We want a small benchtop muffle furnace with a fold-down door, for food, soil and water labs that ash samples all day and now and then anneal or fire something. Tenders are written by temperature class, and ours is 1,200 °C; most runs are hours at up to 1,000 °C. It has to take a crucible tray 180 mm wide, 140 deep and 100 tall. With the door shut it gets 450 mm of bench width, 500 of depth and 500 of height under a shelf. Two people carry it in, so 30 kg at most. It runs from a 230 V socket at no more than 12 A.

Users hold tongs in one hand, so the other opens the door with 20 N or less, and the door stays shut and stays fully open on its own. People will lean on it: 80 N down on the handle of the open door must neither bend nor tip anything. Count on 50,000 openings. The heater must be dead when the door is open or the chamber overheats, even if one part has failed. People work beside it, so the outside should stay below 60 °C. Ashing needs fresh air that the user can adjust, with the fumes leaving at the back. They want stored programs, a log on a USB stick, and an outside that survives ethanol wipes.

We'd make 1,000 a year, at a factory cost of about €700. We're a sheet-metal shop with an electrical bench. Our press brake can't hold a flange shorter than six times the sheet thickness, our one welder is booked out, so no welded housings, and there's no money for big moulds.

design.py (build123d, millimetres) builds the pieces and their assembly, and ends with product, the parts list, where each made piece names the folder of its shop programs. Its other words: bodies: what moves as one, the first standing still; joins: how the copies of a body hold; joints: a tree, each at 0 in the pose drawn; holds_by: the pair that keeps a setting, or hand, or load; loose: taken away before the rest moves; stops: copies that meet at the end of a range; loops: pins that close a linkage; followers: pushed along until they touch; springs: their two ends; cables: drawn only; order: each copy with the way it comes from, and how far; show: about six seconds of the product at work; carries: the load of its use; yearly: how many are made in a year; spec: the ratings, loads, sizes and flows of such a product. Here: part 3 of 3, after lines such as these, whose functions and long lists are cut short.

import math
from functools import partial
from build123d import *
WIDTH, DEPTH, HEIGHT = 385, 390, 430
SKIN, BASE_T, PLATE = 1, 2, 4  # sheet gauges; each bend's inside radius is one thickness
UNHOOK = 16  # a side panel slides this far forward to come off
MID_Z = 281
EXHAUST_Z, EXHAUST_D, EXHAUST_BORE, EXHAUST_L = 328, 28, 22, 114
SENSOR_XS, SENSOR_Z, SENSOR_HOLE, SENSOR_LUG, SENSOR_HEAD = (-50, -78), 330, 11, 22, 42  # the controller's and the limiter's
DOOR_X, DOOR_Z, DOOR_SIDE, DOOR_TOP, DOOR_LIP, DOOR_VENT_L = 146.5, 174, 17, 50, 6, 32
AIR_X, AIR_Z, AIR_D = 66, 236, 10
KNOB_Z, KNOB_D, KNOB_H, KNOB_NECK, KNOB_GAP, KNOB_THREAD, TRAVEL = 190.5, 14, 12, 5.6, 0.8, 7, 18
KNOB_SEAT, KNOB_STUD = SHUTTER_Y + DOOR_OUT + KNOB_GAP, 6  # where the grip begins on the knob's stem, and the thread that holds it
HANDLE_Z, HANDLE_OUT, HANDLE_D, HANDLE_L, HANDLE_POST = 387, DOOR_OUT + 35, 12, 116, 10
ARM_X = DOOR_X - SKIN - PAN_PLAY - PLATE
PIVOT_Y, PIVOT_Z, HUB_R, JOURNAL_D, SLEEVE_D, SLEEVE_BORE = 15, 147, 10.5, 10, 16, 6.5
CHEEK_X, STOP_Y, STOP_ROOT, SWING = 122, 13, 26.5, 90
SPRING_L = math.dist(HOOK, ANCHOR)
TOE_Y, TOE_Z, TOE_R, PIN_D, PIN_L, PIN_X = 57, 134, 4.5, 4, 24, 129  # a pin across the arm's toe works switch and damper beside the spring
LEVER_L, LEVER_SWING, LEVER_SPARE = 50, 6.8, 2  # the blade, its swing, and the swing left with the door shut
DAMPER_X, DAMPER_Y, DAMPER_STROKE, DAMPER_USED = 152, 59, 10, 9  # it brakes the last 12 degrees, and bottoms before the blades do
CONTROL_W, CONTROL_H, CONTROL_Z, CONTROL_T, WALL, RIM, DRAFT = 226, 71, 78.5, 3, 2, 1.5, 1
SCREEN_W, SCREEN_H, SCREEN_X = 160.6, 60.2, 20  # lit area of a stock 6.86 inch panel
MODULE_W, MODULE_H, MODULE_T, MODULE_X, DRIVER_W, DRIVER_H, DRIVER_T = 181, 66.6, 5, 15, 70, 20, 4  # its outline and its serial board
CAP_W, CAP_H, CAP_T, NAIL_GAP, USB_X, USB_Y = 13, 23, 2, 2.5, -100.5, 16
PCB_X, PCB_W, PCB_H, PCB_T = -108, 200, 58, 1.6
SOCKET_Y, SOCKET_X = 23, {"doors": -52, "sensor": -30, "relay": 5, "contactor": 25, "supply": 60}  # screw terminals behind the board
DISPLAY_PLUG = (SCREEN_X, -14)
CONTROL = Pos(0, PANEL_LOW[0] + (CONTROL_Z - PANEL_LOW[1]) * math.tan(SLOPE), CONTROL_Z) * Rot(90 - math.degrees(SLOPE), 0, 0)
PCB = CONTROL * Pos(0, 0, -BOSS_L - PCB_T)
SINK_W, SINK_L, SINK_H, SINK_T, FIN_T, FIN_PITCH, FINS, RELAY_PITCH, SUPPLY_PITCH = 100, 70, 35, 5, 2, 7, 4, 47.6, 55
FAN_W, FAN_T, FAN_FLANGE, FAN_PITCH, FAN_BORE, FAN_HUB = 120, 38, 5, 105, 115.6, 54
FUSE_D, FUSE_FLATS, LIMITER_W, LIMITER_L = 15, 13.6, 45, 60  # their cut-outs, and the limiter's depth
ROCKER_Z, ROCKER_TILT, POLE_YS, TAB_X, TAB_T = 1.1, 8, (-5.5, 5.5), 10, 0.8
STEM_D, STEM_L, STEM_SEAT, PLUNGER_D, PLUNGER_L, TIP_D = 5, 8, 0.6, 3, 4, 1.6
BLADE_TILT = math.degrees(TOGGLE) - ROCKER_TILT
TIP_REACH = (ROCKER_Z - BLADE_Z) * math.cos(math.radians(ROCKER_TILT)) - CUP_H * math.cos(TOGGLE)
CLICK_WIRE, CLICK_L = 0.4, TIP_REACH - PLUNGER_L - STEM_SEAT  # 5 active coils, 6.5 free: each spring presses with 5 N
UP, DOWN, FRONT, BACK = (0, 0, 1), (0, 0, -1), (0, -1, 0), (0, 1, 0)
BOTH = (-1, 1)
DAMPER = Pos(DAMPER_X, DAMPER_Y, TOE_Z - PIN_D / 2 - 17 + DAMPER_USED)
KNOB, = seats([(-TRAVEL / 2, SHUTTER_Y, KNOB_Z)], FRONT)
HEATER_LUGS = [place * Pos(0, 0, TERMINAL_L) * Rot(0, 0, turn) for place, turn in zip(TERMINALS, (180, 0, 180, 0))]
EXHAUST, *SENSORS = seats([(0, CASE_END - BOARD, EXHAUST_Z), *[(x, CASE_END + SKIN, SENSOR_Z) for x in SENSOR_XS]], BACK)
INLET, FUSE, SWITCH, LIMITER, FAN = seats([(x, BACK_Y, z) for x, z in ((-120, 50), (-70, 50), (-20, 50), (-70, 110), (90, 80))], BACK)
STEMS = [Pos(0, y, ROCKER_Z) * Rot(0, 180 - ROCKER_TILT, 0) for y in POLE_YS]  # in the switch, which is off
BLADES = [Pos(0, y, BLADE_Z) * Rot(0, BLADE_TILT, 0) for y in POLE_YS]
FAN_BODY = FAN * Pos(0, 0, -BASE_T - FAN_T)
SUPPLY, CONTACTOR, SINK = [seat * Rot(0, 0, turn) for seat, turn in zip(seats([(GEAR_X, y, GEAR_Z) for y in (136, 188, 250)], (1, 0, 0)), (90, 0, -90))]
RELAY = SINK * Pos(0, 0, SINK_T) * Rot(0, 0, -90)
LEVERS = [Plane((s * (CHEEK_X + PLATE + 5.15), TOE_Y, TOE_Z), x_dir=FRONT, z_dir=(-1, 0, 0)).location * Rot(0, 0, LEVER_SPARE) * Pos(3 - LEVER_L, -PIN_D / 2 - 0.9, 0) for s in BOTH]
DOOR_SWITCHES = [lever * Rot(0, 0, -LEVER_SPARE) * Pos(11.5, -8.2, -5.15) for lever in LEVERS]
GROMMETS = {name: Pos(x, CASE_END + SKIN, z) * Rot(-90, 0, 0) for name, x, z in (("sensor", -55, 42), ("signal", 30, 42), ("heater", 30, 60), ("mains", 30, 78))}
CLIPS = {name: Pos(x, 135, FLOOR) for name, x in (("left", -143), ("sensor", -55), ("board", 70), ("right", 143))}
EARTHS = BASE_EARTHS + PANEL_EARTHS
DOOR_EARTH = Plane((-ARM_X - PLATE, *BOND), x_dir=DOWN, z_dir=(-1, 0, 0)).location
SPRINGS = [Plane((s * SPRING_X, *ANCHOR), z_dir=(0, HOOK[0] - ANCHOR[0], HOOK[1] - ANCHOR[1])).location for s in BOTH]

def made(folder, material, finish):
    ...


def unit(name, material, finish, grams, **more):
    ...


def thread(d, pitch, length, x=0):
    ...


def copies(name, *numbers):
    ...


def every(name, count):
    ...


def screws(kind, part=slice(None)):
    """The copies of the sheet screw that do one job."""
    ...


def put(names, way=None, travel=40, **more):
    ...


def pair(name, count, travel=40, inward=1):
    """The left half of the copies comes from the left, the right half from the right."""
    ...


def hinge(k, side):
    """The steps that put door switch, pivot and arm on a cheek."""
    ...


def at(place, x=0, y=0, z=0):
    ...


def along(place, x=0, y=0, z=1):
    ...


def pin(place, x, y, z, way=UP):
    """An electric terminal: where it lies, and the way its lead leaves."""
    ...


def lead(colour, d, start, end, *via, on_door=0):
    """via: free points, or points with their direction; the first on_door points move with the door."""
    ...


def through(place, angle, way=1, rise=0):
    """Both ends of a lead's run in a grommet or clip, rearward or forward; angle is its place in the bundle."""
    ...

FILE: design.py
def wiring():  # silicone leads, mains 1.5 mm2 and more; glass-insulated nickel to the heaters, glass-insulated compensating lead
    live, neutral, earth = [pin(INLET, x, y, -30, DOWN) for x, y in ((6.5, 4), (-6.5, 4), (0, -4))]
    switch_in, switch_out = [[pin(SWITCH, x, y, -26, DOWN) for y in POLE_YS] for x in (0, TAB_X)]
    line, load = [[pin(CONTACTOR, x, s * 29, 42, (0, s, 0)) for x in (6, -6)] for s in (1, -1)]
    coil = [pin(CONTACTOR, x, -29, 24, FRONT) for x in (6, -6)]
    relay, control = [[pin(RELAY, s * 24, y, 17) for y in (12.7, -12.7)] for s in BOTH]
    supply_l, supply_n, ground, minus, plus = [pin(SUPPLY, 32, y, 17) for y in (-16, -8, 0, 8, 16)]
    limiter_sensor, limiter_contact, limiter_mains = [[pin(LIMITER, x, y + s * 3.5, -LIMITER_L, DOWN) for s in BOTH] for x, y in ((-15, -11), (0, 11), (15, -11))]
    socket = {name: [pin(PCB, x + s * 2.54, SOCKET_Y + 4, -4, (0, 1, 0)) for s in BOTH] for name, x in SOCKET_X.items()}
    left, right = [[pin(place, -9, -15.95, 5.15, FRONT), *[pin(place, 19, y, 5.15 - s * 2.4, (0, 0, -s)) for y in (-1.5, 4.5)]] for s, place in zip(BOTH, DOOR_SWITCHES)]  # common, make, break
    tails, lugs = [[pin(place, 14, 0, 2.1, (1, 0, 0)) for place in places] for places in (HEATER_LUGS, EARTHS + [DOOR_EARTH])]
    sensor, signal, heater, mains = [partial(through, place) for place in GROMMETS.values()]
    by_left, by_sensor, by_board, by_right = [partial(through, place, rise=4.2) for place in CLIPS.values()]
    return [
        lead("brown", 3, live, pin(FUSE, 0, 0, -42, DOWN)), lead("brown", 3, pin(FUSE, 6, 0, -28, (1, 0, 0)), switch_in[0], (-40, 345, 58)), lead("blue", 3, neutral, switch_in[1], (-75, 332, 36)),
        lead(EARTH_GREEN, 3, earth, lugs[0], (-114, 352, 28)), lead(EARTH_GREEN, 3, lugs[1], lugs[5], (-80, 345, 22), (-105, 330, 75), (-145, 365, 150)),
        lead(EARTH_GREEN, 3, lugs[2], lugs[6], (-100, 326, 26)), lead(EARTH_GREEN, 3, lugs[3], ground, (48, 146, 45), (36, 138, 92)),
        lead(EARTH_GREEN, 3, lugs[7], lugs[4], ((-ARM_X - PLATE - 3, TOE_Y - 5, TOE_Z - 2), (0, 0.4, -0.9)), (-162, 95, 85), (-168, 160, 55), on_door=2),  # a braid, slack for the door's swing
        *[lead(colour, 3, a, b, *mains(angle, -1), (x, 270, 100), (x - 6, 208, 118)) for colour, a, b, angle, x in zip(MAINS, switch_out, line, (180, 0), (44, 49))],
        *[lead(colour, 3, a, b, (x, 170, z)) for colour, a, b, x, z in zip(MAINS, line, (supply_l, supply_n), (28, 36), (122, 116))],
        *[lead(colour, 3, a, b, (x, 325, 85), (x - 22, 315, z)) for colour, a, b, x, z in zip(MAINS, switch_out, limiter_mains, (-16, -22), (120, 112))],
        lead("brown", 3, load[0], relay[0], (40, 208, 30), (42, 255, 50)), lead("brown", 3, relay[1], tails[1], (36, 284, 72), *heater(0), (20, 332, 100), (40, 345, 162), (120, 345, 180)),
        lead("brown", 3, tails[0], tails[2], (-140, 350, MID_Z)), lead("blue", 3, tails[3], load[1], (145, 352, 300), (138, 352, 176), (40, 350, 158), (20, 337, 100), *heater(180, -1), (48, 260, 40), (46, 200, 24)),
        *[lead(colour, 1.8, a, b, (x, 105, 106), (x + 22, 62, 114)) for colour, a, b, x in zip(LOW_VOLTS, (plus, minus), socket["supply"], (35, 40))],
        *[lead(colour, 1.4, a, pin(FAN_BODY, 1 - FAN_W / 2, y, 1.5, DOWN), (28, 140, 70 + 2 * y), (28, 165, 24 + y), *signal(225 + 45 * y), (22, 332, 50 + y)) for colour, a, y in zip(LOW_VOLTS, (plus, minus), BOTH)],
        # the left door switch breaks the relay's control line
        lead("red", 1.8, socket["relay"][0], left[0], (-8, 62, 114), (-85, 125, 40), (-128, 152, 19), *by_left(0, -1), (-140, 108, 60)),
        lead("red", 1.8, left[1], control[0], (-144, 80, 98), (-146, 104, 55), *by_left(120), (-125, 158, 18), (-60, 98, 18), (50, 98, 18), *by_board(0), (74, 205, 45)),
        lead("black", 1.8, control[1], socket["relay"][1], (78, 205, 60), *by_board(120, -1), (12, 66, 110)),
        # the right one and the limiter break the contactor's coil
        lead("red", 1.8, socket["contactor"][0], right[0], (32, 66, 112), (100, 125, 40), (128, 152, 19), *by_right(180, -1), (140, 108, 60)),
        lead("red", 1.8, right[1], limiter_contact[0], (144, 80, 98), (146, 104, 55), *by_right(60), (60, 275, 20), *signal(0), (-15, 322, 50), (-58, 314, 92)),
        lead("red", 1.8, limiter_contact[1], coil[0], (-58, 317, 84), (-15, 322, 45), *signal(90, -1), (32, 222, 19)),
        lead("black", 1.8, coil[1], socket["contactor"][1], (40, 166, 19), *by_board(240, -1), (30, 70, 105)),
        # the board compares their break contacts, and stops the heating if one sticks
        lead("grey", 1.8, left[2], socket["doors"][0], (-148, 78, 100), (-150, 104, 55), *by_left(240), (-128, 155, 23), (-90, 120, 44), (-58, 66, 110)),
        lead("grey", 1.8, right[2], socket["doors"][1], (148, 78, 100), (150, 104, 55), *by_right(300), (128, 155, 23), (95, 100, 34), (-20, 80, 70), (-46, 62, 110)),
        *[lead(colour, 1.8, pin(SENSORS[0], s * 4, 0, SENSOR_HEAD), b, (s * 2 - 42, 366, 280), (s * 2 - 36, 345, 110), (s * 2 - 50, 324, 52), *sensor(90 - s * 90, -1), *by_sensor(90 - s * 90, -1), (s * 3 - 35, 72, 105))
          for colour, s, b in zip(TYPE_S, BOTH, socket["sensor"])],
        *[lead(colour, 1.8, pin(SENSORS[1], s * 4, 0, SENSOR_HEAD), b, (s * 2 - 78, 366, 280), (s * 2 - 78, 345, 170), (s * 2 - 84, 318 - s, 138)) for colour, s, b in zip(TYPE_S, BOTH, limiter_sensor)],
        lead("grey", 2.5, pin(PCB, *DISPLAY_PLUG, PCB_T + 5, BACK), pin(CONTROL, SCREEN_X, 0, WALL - MODULE_T - DRIVER_T, DOWN)),
    ]


def act(name, joint, start, end, grip, place, by, curve):
    return {"act": name, "joint": joint, "from": start, "to": end, "grip": grip, "at": place, "hold": "Base-1", "by": by, "curve": curve, "source": "worked"}


STAINLESS, GALVANISED, FIBRE = ("stainless steel 304", "stainless steel"), ("galvanised steel DX51D", "zinc steel"), ("ceramic fibre board", "#ece8df ceramic")
OUT, IN = along(CONTROL), along(CONTROL, z=-1)
EARTH_GREEN, MAINS, LOW_VOLTS, TYPE_S = "#9acd32", ("brown", "blue"), ("red", "black"), ("orange", "white")
DOOR_SCREW, HANDLE_SCREW, MOUNT_SCREW = [f"{job} screw, thread lock" for job in ("Door", "Handle", "Mount")]
FAN_NAME, SWITCH_NAME, LEVER_NAME = "axial fan 120 x 120 x 38, 24 V, 185 m3/h", "rectangular rocker switch 32 x 25, 2-pole, 16 A, 5 N", "door interlock microswitch with 50 mm blade, changeover, 5 A 250 V, 150 C"
FOOT_NAME, DAMPER_NAME = "rubber foot 25 x 12, screw hole M5, 14 kg", "industrial shock absorber M12 x 1, stroke 10, 9 N m"
LIMITER_NAME = "over-temperature limiter 48 x 48 for type S, 230 V, latching cut-out relay 3 A, manual reset"
DISPLAY_NAME = "touch display module 6.86 inch bar, 1280 x 480, outline 181 x 66.6, serial, 5 V 2 W"
GRIP, DOOR_BY = [0, -HANDLE_OUT, HANDLE_Z], [*every("Door spring", 2), *[[f"Disc spring-{k}", f"Hinge arm-{k}"] for k in (1, 2)]]
ON_STUDS = "Shutter sleeve", "Shutter washer", "Shutter spring", "Stud washer", "Shutter nut"
IN_SWITCH = "Switch spring", "Switch plunger", "Contact blade"
LOCK_NUT = unit("all-metal lock nut ISO 7042 M4", "stainless steel 304", "stainless steel", 0.9, threads=[thread(4, 0.7, 4.2)])

product = {
    "name": "Benchtop muffle furnace with flap door, 1200 C",
    "yearly": 1000,
    "pieces": {
        **{name: made(name.lower().replace(" ", "_"), *stuff) for stuff, names in [
            (STAINLESS, ["Front frame", "Left jamb", "Right jamb", "Left side panel", "Right side panel", "Top cover", "Rear panel", "Control panel",
                         "Door pan", "Front sheet", "Exhaust guard", "Retainer", "Hinge arm", "Shutter", "Shutter spring", "Terminal"]),
            (("stainless steel 430", "stainless steel"), ["Casing", "Casing lid", "Casing back", "Heat shield"]),
            (GALVANISED, ["Base", "Switchgear bracket", "Handle plate"]),
            (("mild steel S235", "zinc steel"), ["Left cheek", "Right cheek", "Damper bracket"]),
            (FIBRE, ["Collar rail", "Collar post", "Outer slab", "Outer side", "Inner slab", "Inner side", "Inner rear", "Outer rear", "Door plug"]),  # 1400 C grade on the hot side
            (("ceramic Al2O3", "#e6e0d3 ceramic"), ["Heating plate"]),  # the porous, mullite-bonded grade C530, which bears 1500 C and thermal shock
            (("refractory brick ceramic", "#ece8df ceramic"), ["Side plate"]),
            (("stainless steel 303", "stainless steel"), ["Handle bar", "Handle post"]),
            (("kanthal FeCrAl", "steel"), ["Staple", "Heating coil", "Tail strand"]),
            (("castable refractory ceramic", "#e6e0d3 ceramic"), ["Coil bed"]),
            (("ceramic steatite", "white ceramic"), ["Feedthrough"]),
            (("ceramic C410", "#d9cdb4 ceramic"), ["Exhaust tube"]),
            (("phosphor bronze", "bronze"), ["Pivot sleeve"]),
            (("spring steel", "zinc steel"), ["Door spring"]),
            (("stainless spring steel 301", "stainless steel"), ["Controller clamp"]),
            (("aluminium 6063-T6", "aluminium"), ["Heat sink"]),
            (("PC-ABS V0", "black plastic"), ["Controller housing"]),
            (("PC", "clear"), ["Fascia"]),
            (("silicone", "#24262b rubber"), ["USB cap"]),
            (("FR4", "green"), ["Controller board"]),
        ] for name in names},
        **{name: {"bought": standard} for name, standard in {
            "Controller screw": "TAPPING 2.9x9.5", "Fan screw": "ISO7045 M4x16", "Fan nut": "ISO10511 M4",
            "Pivot screw": "ISO7380 M6x35", "Pivot nut": "ISO7040 M6", HANDLE_SCREW: "ISO7380 M5x10", MOUNT_SCREW: "ISO7045 M4x12", "Supply screw": "ISO7045 M3x4",
            "Switch screw": "ISO7045 M3x20", "Switch nut": "ISO10511 M3", "Base nut": "CLINCH M4", "Foot nut": "CLINCH M5", "Foot screw": "ISO7045 M5x8",
            "Clip screw": "ISO7045 M4x8", "Clip washer": "ISO7089 M4"}.items()},
        **{name: {"bought": standard, "material": f"stainless steel {grade}", "finish": "stainless steel"} for grade, parts in {
            304: {"Terminal screw": "ISO4017 M5x12", "Stud washer": "ISO7089 M4", **dict.fromkeys((DOOR_SCREW, "Frame screw", "Earth screw"), "ISO7380 M4x8")},  # too hot for zinc, or seen
            420: {"Sheet screw": "TAPPING 4.2x9.5", "Plug screw": "TAPPING 4.2x25", "Door nut": "CLINCH M4", "Frame nut": "CLINCH M4", "Knob standoff": "STANDOFF M4x8", "Front standoff": "STANDOFF M4x12",
                  "Shutter stud": "STUD M4x15", "Earth stud": "STUD M4x10"},  # hard enough to tap or clinch stainless sheet
        }.items() for name, standard in parts.items()},
        "Knob": {**made("knob", "stainless steel 303", "stainless steel"), "threads": [
            {**thread(4, 0.7, -KNOB_THREAD), "male": True}, {"male": True, "d": 4, "pitch": 0.7, "from": [0, 0, KNOB_SEAT], "to": [0, 0, KNOB_SEAT + KNOB_STUD]}]},
        "Knob grip": {**made("knob_grip", "PEEK", "black plastic"), "threads": [thread(4, 0.7, KNOB_THREAD)]},
        "Shutter nut": LOCK_NUT,
        "Earth nut": LOCK_NUT,
        "Shutter washer": {"bought": "ISO7089 M6", "material": "brass", "finish": "brass"},
        "Shutter sleeve": unit("brass round spacer M4 x 7, plain, outside 6", "brass", "brass", 0.9),
        "Lock washer": unit("spring lock washer M5, DIN 127 B, 5.1 x 9.2 x 1.2", *STAINLESS, 0.4),
        "Earth washer": unit("spring lock washer M4, DIN 127 B, 4.1 x 7.6 x 0.9", *STAINLESS, 0.2),
        "Thrust washer": unit("ptfe washer M10, 10.5 x 20 x 2", "PTFE", "white plastic", 1),
        "Arm pin": unit("slotted spring pin ISO 8752 4 x 24, heavy duty, 11.24 kN", "spring steel", "blackened steel", 1.4),
        "Damper": unit(DAMPER_NAME, "steel", "blackened steel", 31, threads=[{"male": True, "d": 12, "pitch": 1, "from": [0, 0, -3], "to": [0, 0, -47.2]}]),
        "Damper rod": unit(DAMPER_NAME, "hardened steel", "chrome", 3.5),
        "Damper nut": unit("thin panel nut M12x1, hexagon 14, 2 thick, brass", "brass", "nickel", 1.1, threads=[thread(12, 1, 2)]),
        "Bracket rivet": unit("stainless blind rivet 4 x 12, dome, grip 6.5 to 8.5", *STAINLESS, 1.6, set=True),
        "Pivot washer": unit("brass large washer ISO7093 M6, 18 x 1.6", "brass", "brass", 3),
        "Disc spring": unit("disc spring DIN 2093 C, 20 x 10.2 x 0.5, 254 N", "spring steel 51CrV4", "blackened steel", 0.9, flexible=True),
        "Cheek rivet": unit("stainless blind rivet 4 x 10, dome, grip 4.5 to 6.5", *STAINLESS, 1.4, set=True),
        "Frame rivet": unit("stainless blind rivet 4 x 8, dome, grip 2.5 to 4.5", *STAINLESS, 1.3, set=True),
        "Grommet": unit("rubber grommet for a 12 mm hole, 12 x 8, 1 mm panel", "rubber", "black rubber", 0.9, flexible=True),
        "Cable clip": unit("nylon P-clip 6 mm, 10 wide, M4, black", "pa6", "black plastic", 0.7, flexible=True),
        "Wadding": unit("ceramic fibre wadding, 1260 C, a packed pinch", "ceramic fibre felt", "#ece8df ceramic", 0.1),
        "Foot": unit(FOOT_NAME, "rubber", "black rubber", 5.2),
        "Foot washer": unit(FOOT_NAME, "zinc steel", "zinc steel", 0.8),
        "Display": unit(DISPLAY_NAME, "steel frame, backlight and board", "black plastic", 60),
        "Display glass": unit(DISPLAY_NAME, "glass", "#e4ecf7 plastic", 60),
        "Solid state relay": unit("solid state relay 25 A, 24 to 380 V AC, control 3 to 32 V DC", "potted plastic on aluminium", "white plastic", 103),
        "Contactor": unit("contactor 3-pole 20 A AC-1, coil 24 V DC 3 W with suppressor diode, screw mounting", "PA6-GF30 V0", "light grey plastic", 180),
        "Power supply": unit("enclosed power supply 24 V 25 W, 1.1 A, 78 x 51 x 28", "aluminium", "aluminium", 170, threads=[thread(3, 0.5, 2.6, s * SUPPLY_PITCH / 2) for s in BOTH]),
        "Fan frame": unit(FAN_NAME, "pbt", "black plastic", 180),
        "Fan rotor": unit(FAN_NAME, "pbt", "dark grey plastic", 124),
        "Mains inlet": unit("IEC appliance inlet C20, 16 A 250 V, snap-in", "pa6", "black plastic", 18),
        "Fuse holder": unit("panel fuse holder 6.3 x 32 with fuse 16 A, snap-in", "pa6", "black plastic", 12),
        "Mains switch": unit(SWITCH_NAME, "pa66", "black plastic", 11),
        "Switch rocker": unit(SWITCH_NAME, "pa66", "black plastic", 4),
        "Switch spring": unit(SWITCH_NAME, "spring steel", "steel", 0.06),
        "Switch plunger": unit(SWITCH_NAME, "pa66", "white plastic", 0.03),
        "Contact blade": unit(SWITCH_NAME, "copper", "silver", 0.6),
        "Door switch": unit(LEVER_NAME, "pps", "black plastic", 6),
        "Door switch lever": unit(LEVER_NAME, *STAINLESS, 1),
        "Earth lug": unit("bare ring terminal 2.5 mm2, M4", "copper", "tin", 1.2),
        "Lead lug": unit("nickel ring terminal 2.5 mm2, M5, 650 C", "nickel", "nickel", 1.5),
        "Thermocouple": unit("thermocouple type S in ceramic sheath 10 x 100, with flange and terminal head, 1600 C", "ceramic", "white ceramic", 40),
        "Temperature limiter": unit(LIMITER_NAME, "PC-ABS V0", "black plastic", 115),  # set to 1230 C
        "Limiter clamp": unit(LIMITER_NAME, "PC-ABS V0", "grey plastic", 6),
    },
    "bodies": {
        "frame": [],
        "door": ["Door pan-1", "Retainer-1", "Door plug-1", "Handle bar-1", "Handle plate-1", "Front sheet-1", *every("Front standoff", 4), *every(DOOR_SCREW, 12), *every("Door nut", 8), *every("Plug screw", 4),
                 "Earth lug-8", "Earth washer-1", "Earth screw-1", *[copy for name in ("Hinge arm", "Arm pin", "Disc spring", "Handle post", HANDLE_SCREW, "Shutter stud", *ON_STUDS) for copy in every(name, 2)]],
        "slider": ["Shutter-1", "Knob-1", "Knob grip-1", "Knob standoff-1"],
        **{f"lever {k}": [f"Door switch lever-{k}"] for k in (1, 2)},
        "plunger": ["Damper rod-1"],
        "rocker": ["Switch rocker-1", *every("Switch spring", 2)],
        **{f"switch plunger {k}": [f"Switch plunger-{k}"] for k in (1, 2)},
        **{f"blade {k}": [f"Contact blade-{k}"] for k in (1, 2)},
        "fan": ["Fan rotor-1"],
        "cap": ["USB cap-1"],
    },
    "joins": [
        *[[f"Coil bed-{k}", f"Heating {part}-{k}", "glue"] for k in (1, 2) for part in ("plate", "coil")],  # the refractory cement bonds to both
        *[[f"Arm pin-{k}", f"Hinge arm-{k}", "press"] for k in (1, 2)],
        *[["Handle bar-1", copy, "glue"] for copy in every("Handle post", 2)],  # retaining compound
        *[[f"Staple-{k}", f"Inner side-{k}", "press"] for k in (1, 2)],  # pushed into the soft fibre like a nail
        *[[f"Tail strand-{k}", f"Heating coil-{(k + 1) // 2}", "weld"] for k in (1, 2, 3, 4)],  # welded at the coil's end only
        *[[copy, sheet, "press"] for sheet, clinched in {  # self-clinching: the sheet flows into a groove
            "Retainer-1": every("Shutter stud", 2) + every("Door nut", 8), "Shutter-1": ["Knob standoff-1"], "Door pan-1": every("Front standoff", 4),
            "Front frame-1": every("Frame nut", 4), "Switchgear bracket-1": every("Base nut", 8)[4:], "Rear panel-1": ["Earth stud-6"], "Casing back-1": ["Earth stud-7"],
            "Base-1": every("Earth stud", 5) + every("Base nut", 4) + every("Foot nut", 4)}.items() for copy in clinched],
        *[[copy, "Casing back-1", "snap"] for copy in every("Grommet", 4)],
        ["Exhaust tube-1", "Outer rear-1", "glue"],
        *[[copy, "Controller housing-1", "glue"] for copy in ("Display-1", "Fascia-1")],  # adhesive tape
        *[[copy, "Base-1", "snap"] for copy in ("Mains inlet-1", "Fuse holder-1", "Mains switch-1")],
    ],
    "joints": [
        # the brake holds the door from about 35 to 75 degrees; nearer shut, the springs close it onto the damper, and lower, its weight lays it on the stops
        {"name": "door", "type": "hinge", "on": "frame", "moves": "door", "at": [0, PIVOT_Y, PIVOT_Z], "axis": [1, 0, 0], "range": [0, SWING], "holds_by": ["Disc spring-1", "Hinge arm-1"]},
        {"name": "air", "type": "slide", "on": "door", "moves": "slider", "at": at(KNOB), "axis": [1, 0, 0], "range": [0, TRAVEL], "holds_by": ["Shutter washer-1", "Shutter-1"]},
        *[{"name": f"interlock {k}", "type": "hinge", "on": "frame", "moves": f"lever {k}", "at": at(place), "axis": along(place), "range": [-LEVER_SPARE, LEVER_SWING - LEVER_SPARE]} for k, place in enumerate(LEVERS, 1)],
        {"name": "damper", "type": "slide", "on": "frame", "moves": "plunger", "at": at(DAMPER), "axis": UP, "range": [DAMPER_USED - DAMPER_STROKE, DAMPER_USED]},
        {"name": "power", "type": "hinge", "on": "frame", "moves": "rocker", "at": at(SWITCH, z=ROCKER_Z), "axis": along(SWITCH, 0, 1, 0), "range": [0, 2 * ROCKER_TILT], "holds_by": ["Switch plunger-1", "Contact blade-1"]},  # past centre at both ends
        *[{"name": f"click {k}", "type": "slide", "on": "rocker", "moves": f"switch plunger {k}", "at": at(SWITCH * stem, z=TIP_REACH), "axis": along(SWITCH * stem), "range": [-0.4, 0]} for k, stem in enumerate(STEMS, 1)],
        *[{"name": f"pole {k}", "type": "hinge", "on": "frame", "moves": f"blade {k}", "at": at(SWITCH * place), "axis": along(SWITCH, 0, -1, 0), "range": [0, 2 * BLADE_TILT]} for k, place in enumerate(BLADES, 1)],
        {"name": "fan", "type": "hinge", "on": "frame", "moves": "fan", "at": at(FAN_BODY), "axis": BACK},
        {"name": "cap", "type": "slide", "on": "frame", "moves": "cap", "at": at(CONTROL, USB_X, USB_Y), "axis": OUT, "range": [0, 12], "loose": True, "holds_by": ["USB cap-1", "Controller housing-1"]},
    ],
    "stops": [
        {"joint": "door", "at": 0, "between": ["Door plug-1", "Collar rail-2"]},
        {"joint": "door", "at": SWING, "between": ["Hinge arm-2", "Right cheek-1"]},
        {"joint": "door", "at": SWING, "between": ["Hinge arm-1", "Left cheek-1"]},
        *[{"joint": "air", "at": end, "between": ["Knob-1", "Front sheet-1"]} for end in (0, TRAVEL)],
        *[{"joint": "power", "at": end, "between": [copy, "Mains switch-1"]} for copy in every("Contact blade", 2) for end in (0, 2 * ROCKER_TILT)],
    ],
    "loops": [{"type": "ball", "between": [f"switch plunger {k}", f"blade {k}"], "at": at(SWITCH * stem, z=TIP_REACH), "axis": along(SWITCH * stem)} for k, stem in enumerate(STEMS, 1)],
    "followers": [*[{"joint": f"interlock {k}", "between": [f"Door switch lever-{k}", f"Arm pin-{k}"], "toward": 1} for k in (1, 2)],
                  {"joint": "damper", "between": ["Damper rod-1", "Arm pin-2"], "toward": 1}],
    "springs": [*[{"copy": copy, "from": ["frame", at(place)], "to": ["door", at(place, z=SPRING_L)]} for copy, place in zip(every("Door spring", 2), SPRINGS)],
                *[{"copy": f"Switch spring-{k}", "from": ["rocker", at(SWITCH * stem, z=STEM_SEAT)], "to": [f"switch plunger {k}", at(SWITCH * stem, z=STEM_SEAT + CLICK_L)]} for k, stem in enumerate(STEMS, 1)]],
    "cables": wiring(),  # base, casing, door and rear panel have earth leads; the other panels are earthed through their screws
    "carries": [{"on": ["Heating plate-1"], "newtons": 30}],
    "spec": {
        "size": [WIDTH, None, HEIGHT], "grams": 26700, "volts": 230, "watts": 2300, "range_c": [20, 1200],
        "hot": {**dict.fromkeys(every("Heating coil", 2) + every("Tail strand", 4), 1320), **dict.fromkeys(every("Staple", 2), 1200)},  # at their hottest; tails cool toward the terminals
        "wetted": [*[copy for name in ("Heating plate", "Side plate", "Inner side", "Collar rail", "Collar post", "Staple", "Thermocouple") for copy in every(name, 2)],
                   "Inner rear-1", "Door plug-1", "Exhaust tube-1"], "meets": ["air"],  # and the samples' fumes
        # one of the two inlets; shut, the chamber is closed to draught but not gas-tight
        "flows": [{"of": "air", "bar": 0, "in": [AIR_X, DOOR_SIDE - 4, AIR_Z], "out": at(EXHAUST, z=EXHAUST_L - 5), "open": {"air": TRAVEL}, "shut": {"air": 0}, "bore": AIR_D - 1}],
        "loads": [{"joint": "door", "newtons": 100}],
        "acts": [
            act("key press", "power", 0, 2 * ROCKER_TILT, "Switch rocker-1", at(SWITCH, 9, 0, 5), [*every("Switch spring", 2), *[[f"Switch plunger-{k}", f"Contact blade-{k}"] for k in (1, 2)]],
                [[0, 6], [4, 3], [ROCKER_TILT, 0.4], [12, -2], [2 * ROCKER_TILT, -4]]),
            act("door open", "door", 0, SWING, "Handle bar-1", GRIP, DOOR_BY, [[0, 10], [20, 8], [45, 5], [70, 1], [SWING, -2.5]]),
            act("door shut", "door", SWING, 0, "Handle bar-1", GRIP, DOOR_BY, [[SWING, 9], [70, 5.5], [45, 1.5], [20, -1.5], [0, -3.5]]),
            act("set the air inlet", "air", 0, TRAVEL, "Knob grip-1", at(KNOB, z=KNOB_SEAT + KNOB_H - 1), [*every("Shutter spring", 2), *[[copy, "Shutter-1"] for copy in (*every("Shutter washer", 2), "Retainer-1")]], [[0, 0], [0.3, 7], [1, 6], [TRAVEL, 6]]),
            act("pull the USB cap", "cap", 0, 12, "USB cap-1", at(CONTROL, USB_X, USB_Y - CAP_H / 2, WALL + CAP_T / 2), [["USB cap-1", "Controller housing-1"]], [[0, 0], [0.1, 9], [3, 0], [12, 0]]),
        ],
    },
    "order": [
        {"group": "shutter", "steps": [put("Shutter-1"), put("Knob standoff-1", FRONT, 12)]},
        {"group": "knob", "steps": [put("Knob-1"), put("Knob grip-1", FRONT)]},
        {"group": "handle", "steps": [put("Handle bar-1"), *pair("Handle post", 2)]},
        {"group": "pan", "steps": [
            put("Door pan-1"), put(every("Front standoff", 4), BACK, 20), put("Front sheet-1", FRONT), put(copies(DOOR_SCREW, 9, 10, 11, 12), FRONT),
            put("@handle", FRONT), put("Handle plate-1", BACK), put(every(HANDLE_SCREW, 2), BACK)]},
        {"group": "plug", "steps": [
            put("Retainer-1"), *pair("Door nut", 8, 10, -1), put(every("Shutter stud", 2), BACK), put("@shutter", FRONT), *[put(every(name, 2), FRONT) for name in ON_STUDS],
            put("Door plug-1", BACK), put(copies("Plug screw", 1, 2), DOWN), put(copies("Plug screw", 3, 4), UP)]},
        *[{"group": f"arm {k}", "steps": [put(f"Hinge arm-{k}"), put(f"Arm pin-{k}", (1, 0, 0))]} for k in (1, 2)],
        {"group": "left hinge", "steps": [put("Left cheek-1"), *hinge(1, -1), *[put(copy, (-1, 0, 0)) for copy in ("Earth lug-8", "Earth washer-1", "Earth screw-1")]]},
        {"group": "right hinge", "steps": [
            put("Right cheek-1"), put("Damper bracket-1", (1, 0, 0)), put(every("Bracket rivet", 2), (-1, 0, 0)), *hinge(2, 1),
            put("Damper nut-1", (1, 0, 0)), put(["Damper-1", "Damper rod-1"], path=[[0, 0, -52], [30, 0, 0]]), put("Damper nut-2", DOWN, 15)]},
        *[{"group": f"heater {k}", "steps": [put(f"Heating plate-{k}"), put(f"Heating coil-{k}", way), put(copies("Tail strand", 2 * k - 1, 2 * k), way), put(f"Coil bed-{k}", in_place="poured")]}
          for k, way in ((1, DOWN), (2, UP))],
        {"group": "back", "steps": [put("Casing back-1"), put("Earth stud-7", FRONT), put("Earth lug-7", BACK), put("Earth nut-7", BACK), put(every("Grommet", 4), BACK)]},
        {"group": "muffle", "steps": [
            put("Front frame-1"), put(every("Frame nut", 4), BACK), put("Casing-1", BACK), put(["Left jamb-1", "Right jamb-1"], FRONT), put(every("Frame rivet", 6), FRONT),
            put("Outer slab-1", BACK, 250), put(every("Outer side", 2), BACK, 250), put("Collar rail-1", BACK, 250), put(every("Collar post", 2), BACK, 250), put("Collar rail-2", BACK, 250),
            put("Inner slab-1", BACK, 250), put(every("Inner side", 2), BACK, 250), put("@heater 1", BACK, 250), put(every("Side plate", 2), BACK, 250), *pair("Staple", 2, inward=-1),
            put("@heater 2", BACK, 250), put("Inner slab-2", BACK, 250), put("Inner rear-1", BACK, 100), put("Outer slab-2", BACK, 250), put("Outer rear-1", BACK, 100),
            put("@back", BACK, 60), put(screws("Back screw"), BACK), put("Casing lid-1", path=[[0, 0, 5], [0, 260, 0]]), put("Heat shield-1", UP), put(screws("Lid screw"), UP),
            put(every("Wadding", 4), BACK, 70), put(every("Feedthrough", 4), BACK, 70), put(screws("Tube screw"), BACK), put(every("Terminal", 4), BACK), put(every("Terminal screw", 4), UP, 15),
            put(every("Lead lug", 4), BACK), put(every("Lock washer", 4), BACK), put(every("Terminal screw", 8)[4:], BACK),
            put(["Exhaust tube-1", *every("Thermocouple", 2)], BACK, 90), put(screws("Sensor screw"), BACK)]},

        {"group": "front", "steps": [
            put("Controller housing-1"), put(["Display-1", "Display glass-1"], OUT), put("Fascia-1", OUT), put("USB cap-1", OUT), put("Control panel-1", IN, 60),
            put("Controller board-1", IN), put(every("Controller clamp", 2), IN), put(every("Controller screw", 6), IN)]},
        {"group": "rear", "steps": [put("Rear panel-1"), put("Exhaust guard-1", BACK), put(screws("Guard screw"), BACK), put("Earth stud-6", BACK), put("Earth lug-6", FRONT), put("Earth nut-6", FRONT)]},
        {"group": "switchgear", "steps": [
            put("Switchgear bracket-1"), put(every("Base nut", 8)[4:], (-1, 0, 0)), put(["Heat sink-1", "Contactor-1", "Power supply-1"], (1, 0, 0), 100), put("Solid state relay-1", (1, 0, 0), 100),
            put(every(MOUNT_SCREW, 4), (1, 0, 0), 100), put(every("Supply screw", 2), (-1, 0, 0))]},
        put("Base-1"), put(every("Earth stud", 5) + every("Base nut", 4), DOWN), put(every("Foot nut", 4), UP), put(every("Earth lug", 5), UP), put(every("Earth nut", 5), UP),
        put(every("Cable clip", 4), UP), put(every("Clip washer", 4), UP), put(every("Clip screw", 4), UP),
        put(["Fan frame-1", "Fan rotor-1"], FRONT), put(copies("Fan nut", 1, 2), (-1, 0, 0)), put(copies("Fan nut", 3, 4), (1, 0, 0)), put(every("Fan screw", 4), BACK),
        put(["Mains inlet-1", "Fuse holder-1", "Temperature limiter-1"], BACK, 70), put("Limiter clamp-1", FRONT, 70), put(["Mains switch-1", "Switch rocker-1", *[copy for name in IN_SWITCH for copy in every(name, 2)]], BACK),
        put("@switchgear", UP), put(screws("Gear screw"), DOWN),
        put("@left hinge", UP), put("@right hinge", UP), put(every("Cheek rivet", 4), DOWN), put(every("Foot", 4) + every("Foot washer", 4), DOWN), put(every("Foot screw", 4), DOWN),
        # the base is wired while it is open; the muffle then stands on the cheeks and its own leg
        put("@muffle", UP, 430), put(every("Frame screw", 4), FRONT, 80), put(screws("Leg screw"), DOWN),
        put("@front", FRONT, 80), put(screws("Panel screw"), DOWN), put(copies("Frame screw", 5, 6), UP),
        put("@plug", FRONT, 100), put("@pan", FRONT, 100), *pair(DOOR_SCREW, 8), put("@knob", FRONT), *pair("Door spring", 2),
        # here damper and door switches are set to the shut door, and the last leads are laid from the sides
        put("Top cover-1", path=[[0, -4, 0], [0, 0, 40]]),
        put("Left side panel-1", path=[[0, -UNHOOK, 0], [-60, 0, 0]]), put("Right side panel-1", path=[[0, -UNHOOK, 0], [60, 0, 0]]), put(screws("Side screw"), DOWN),
        put("@rear", BACK), put(screws("Rear screw"), BACK),
    ],
    "show": [
        {"move": {"door": SWING}, "seconds": 1.8},
        {"move": {"door": 0}, "seconds": 1.8},
        {"move": {"air": TRAVEL, "power": 2 * ROCKER_TILT}, "seconds": 0.8},
        {"light": True, "move": {"fan": 1440}, "seconds": 1.6, "steady": True},
    ],
}
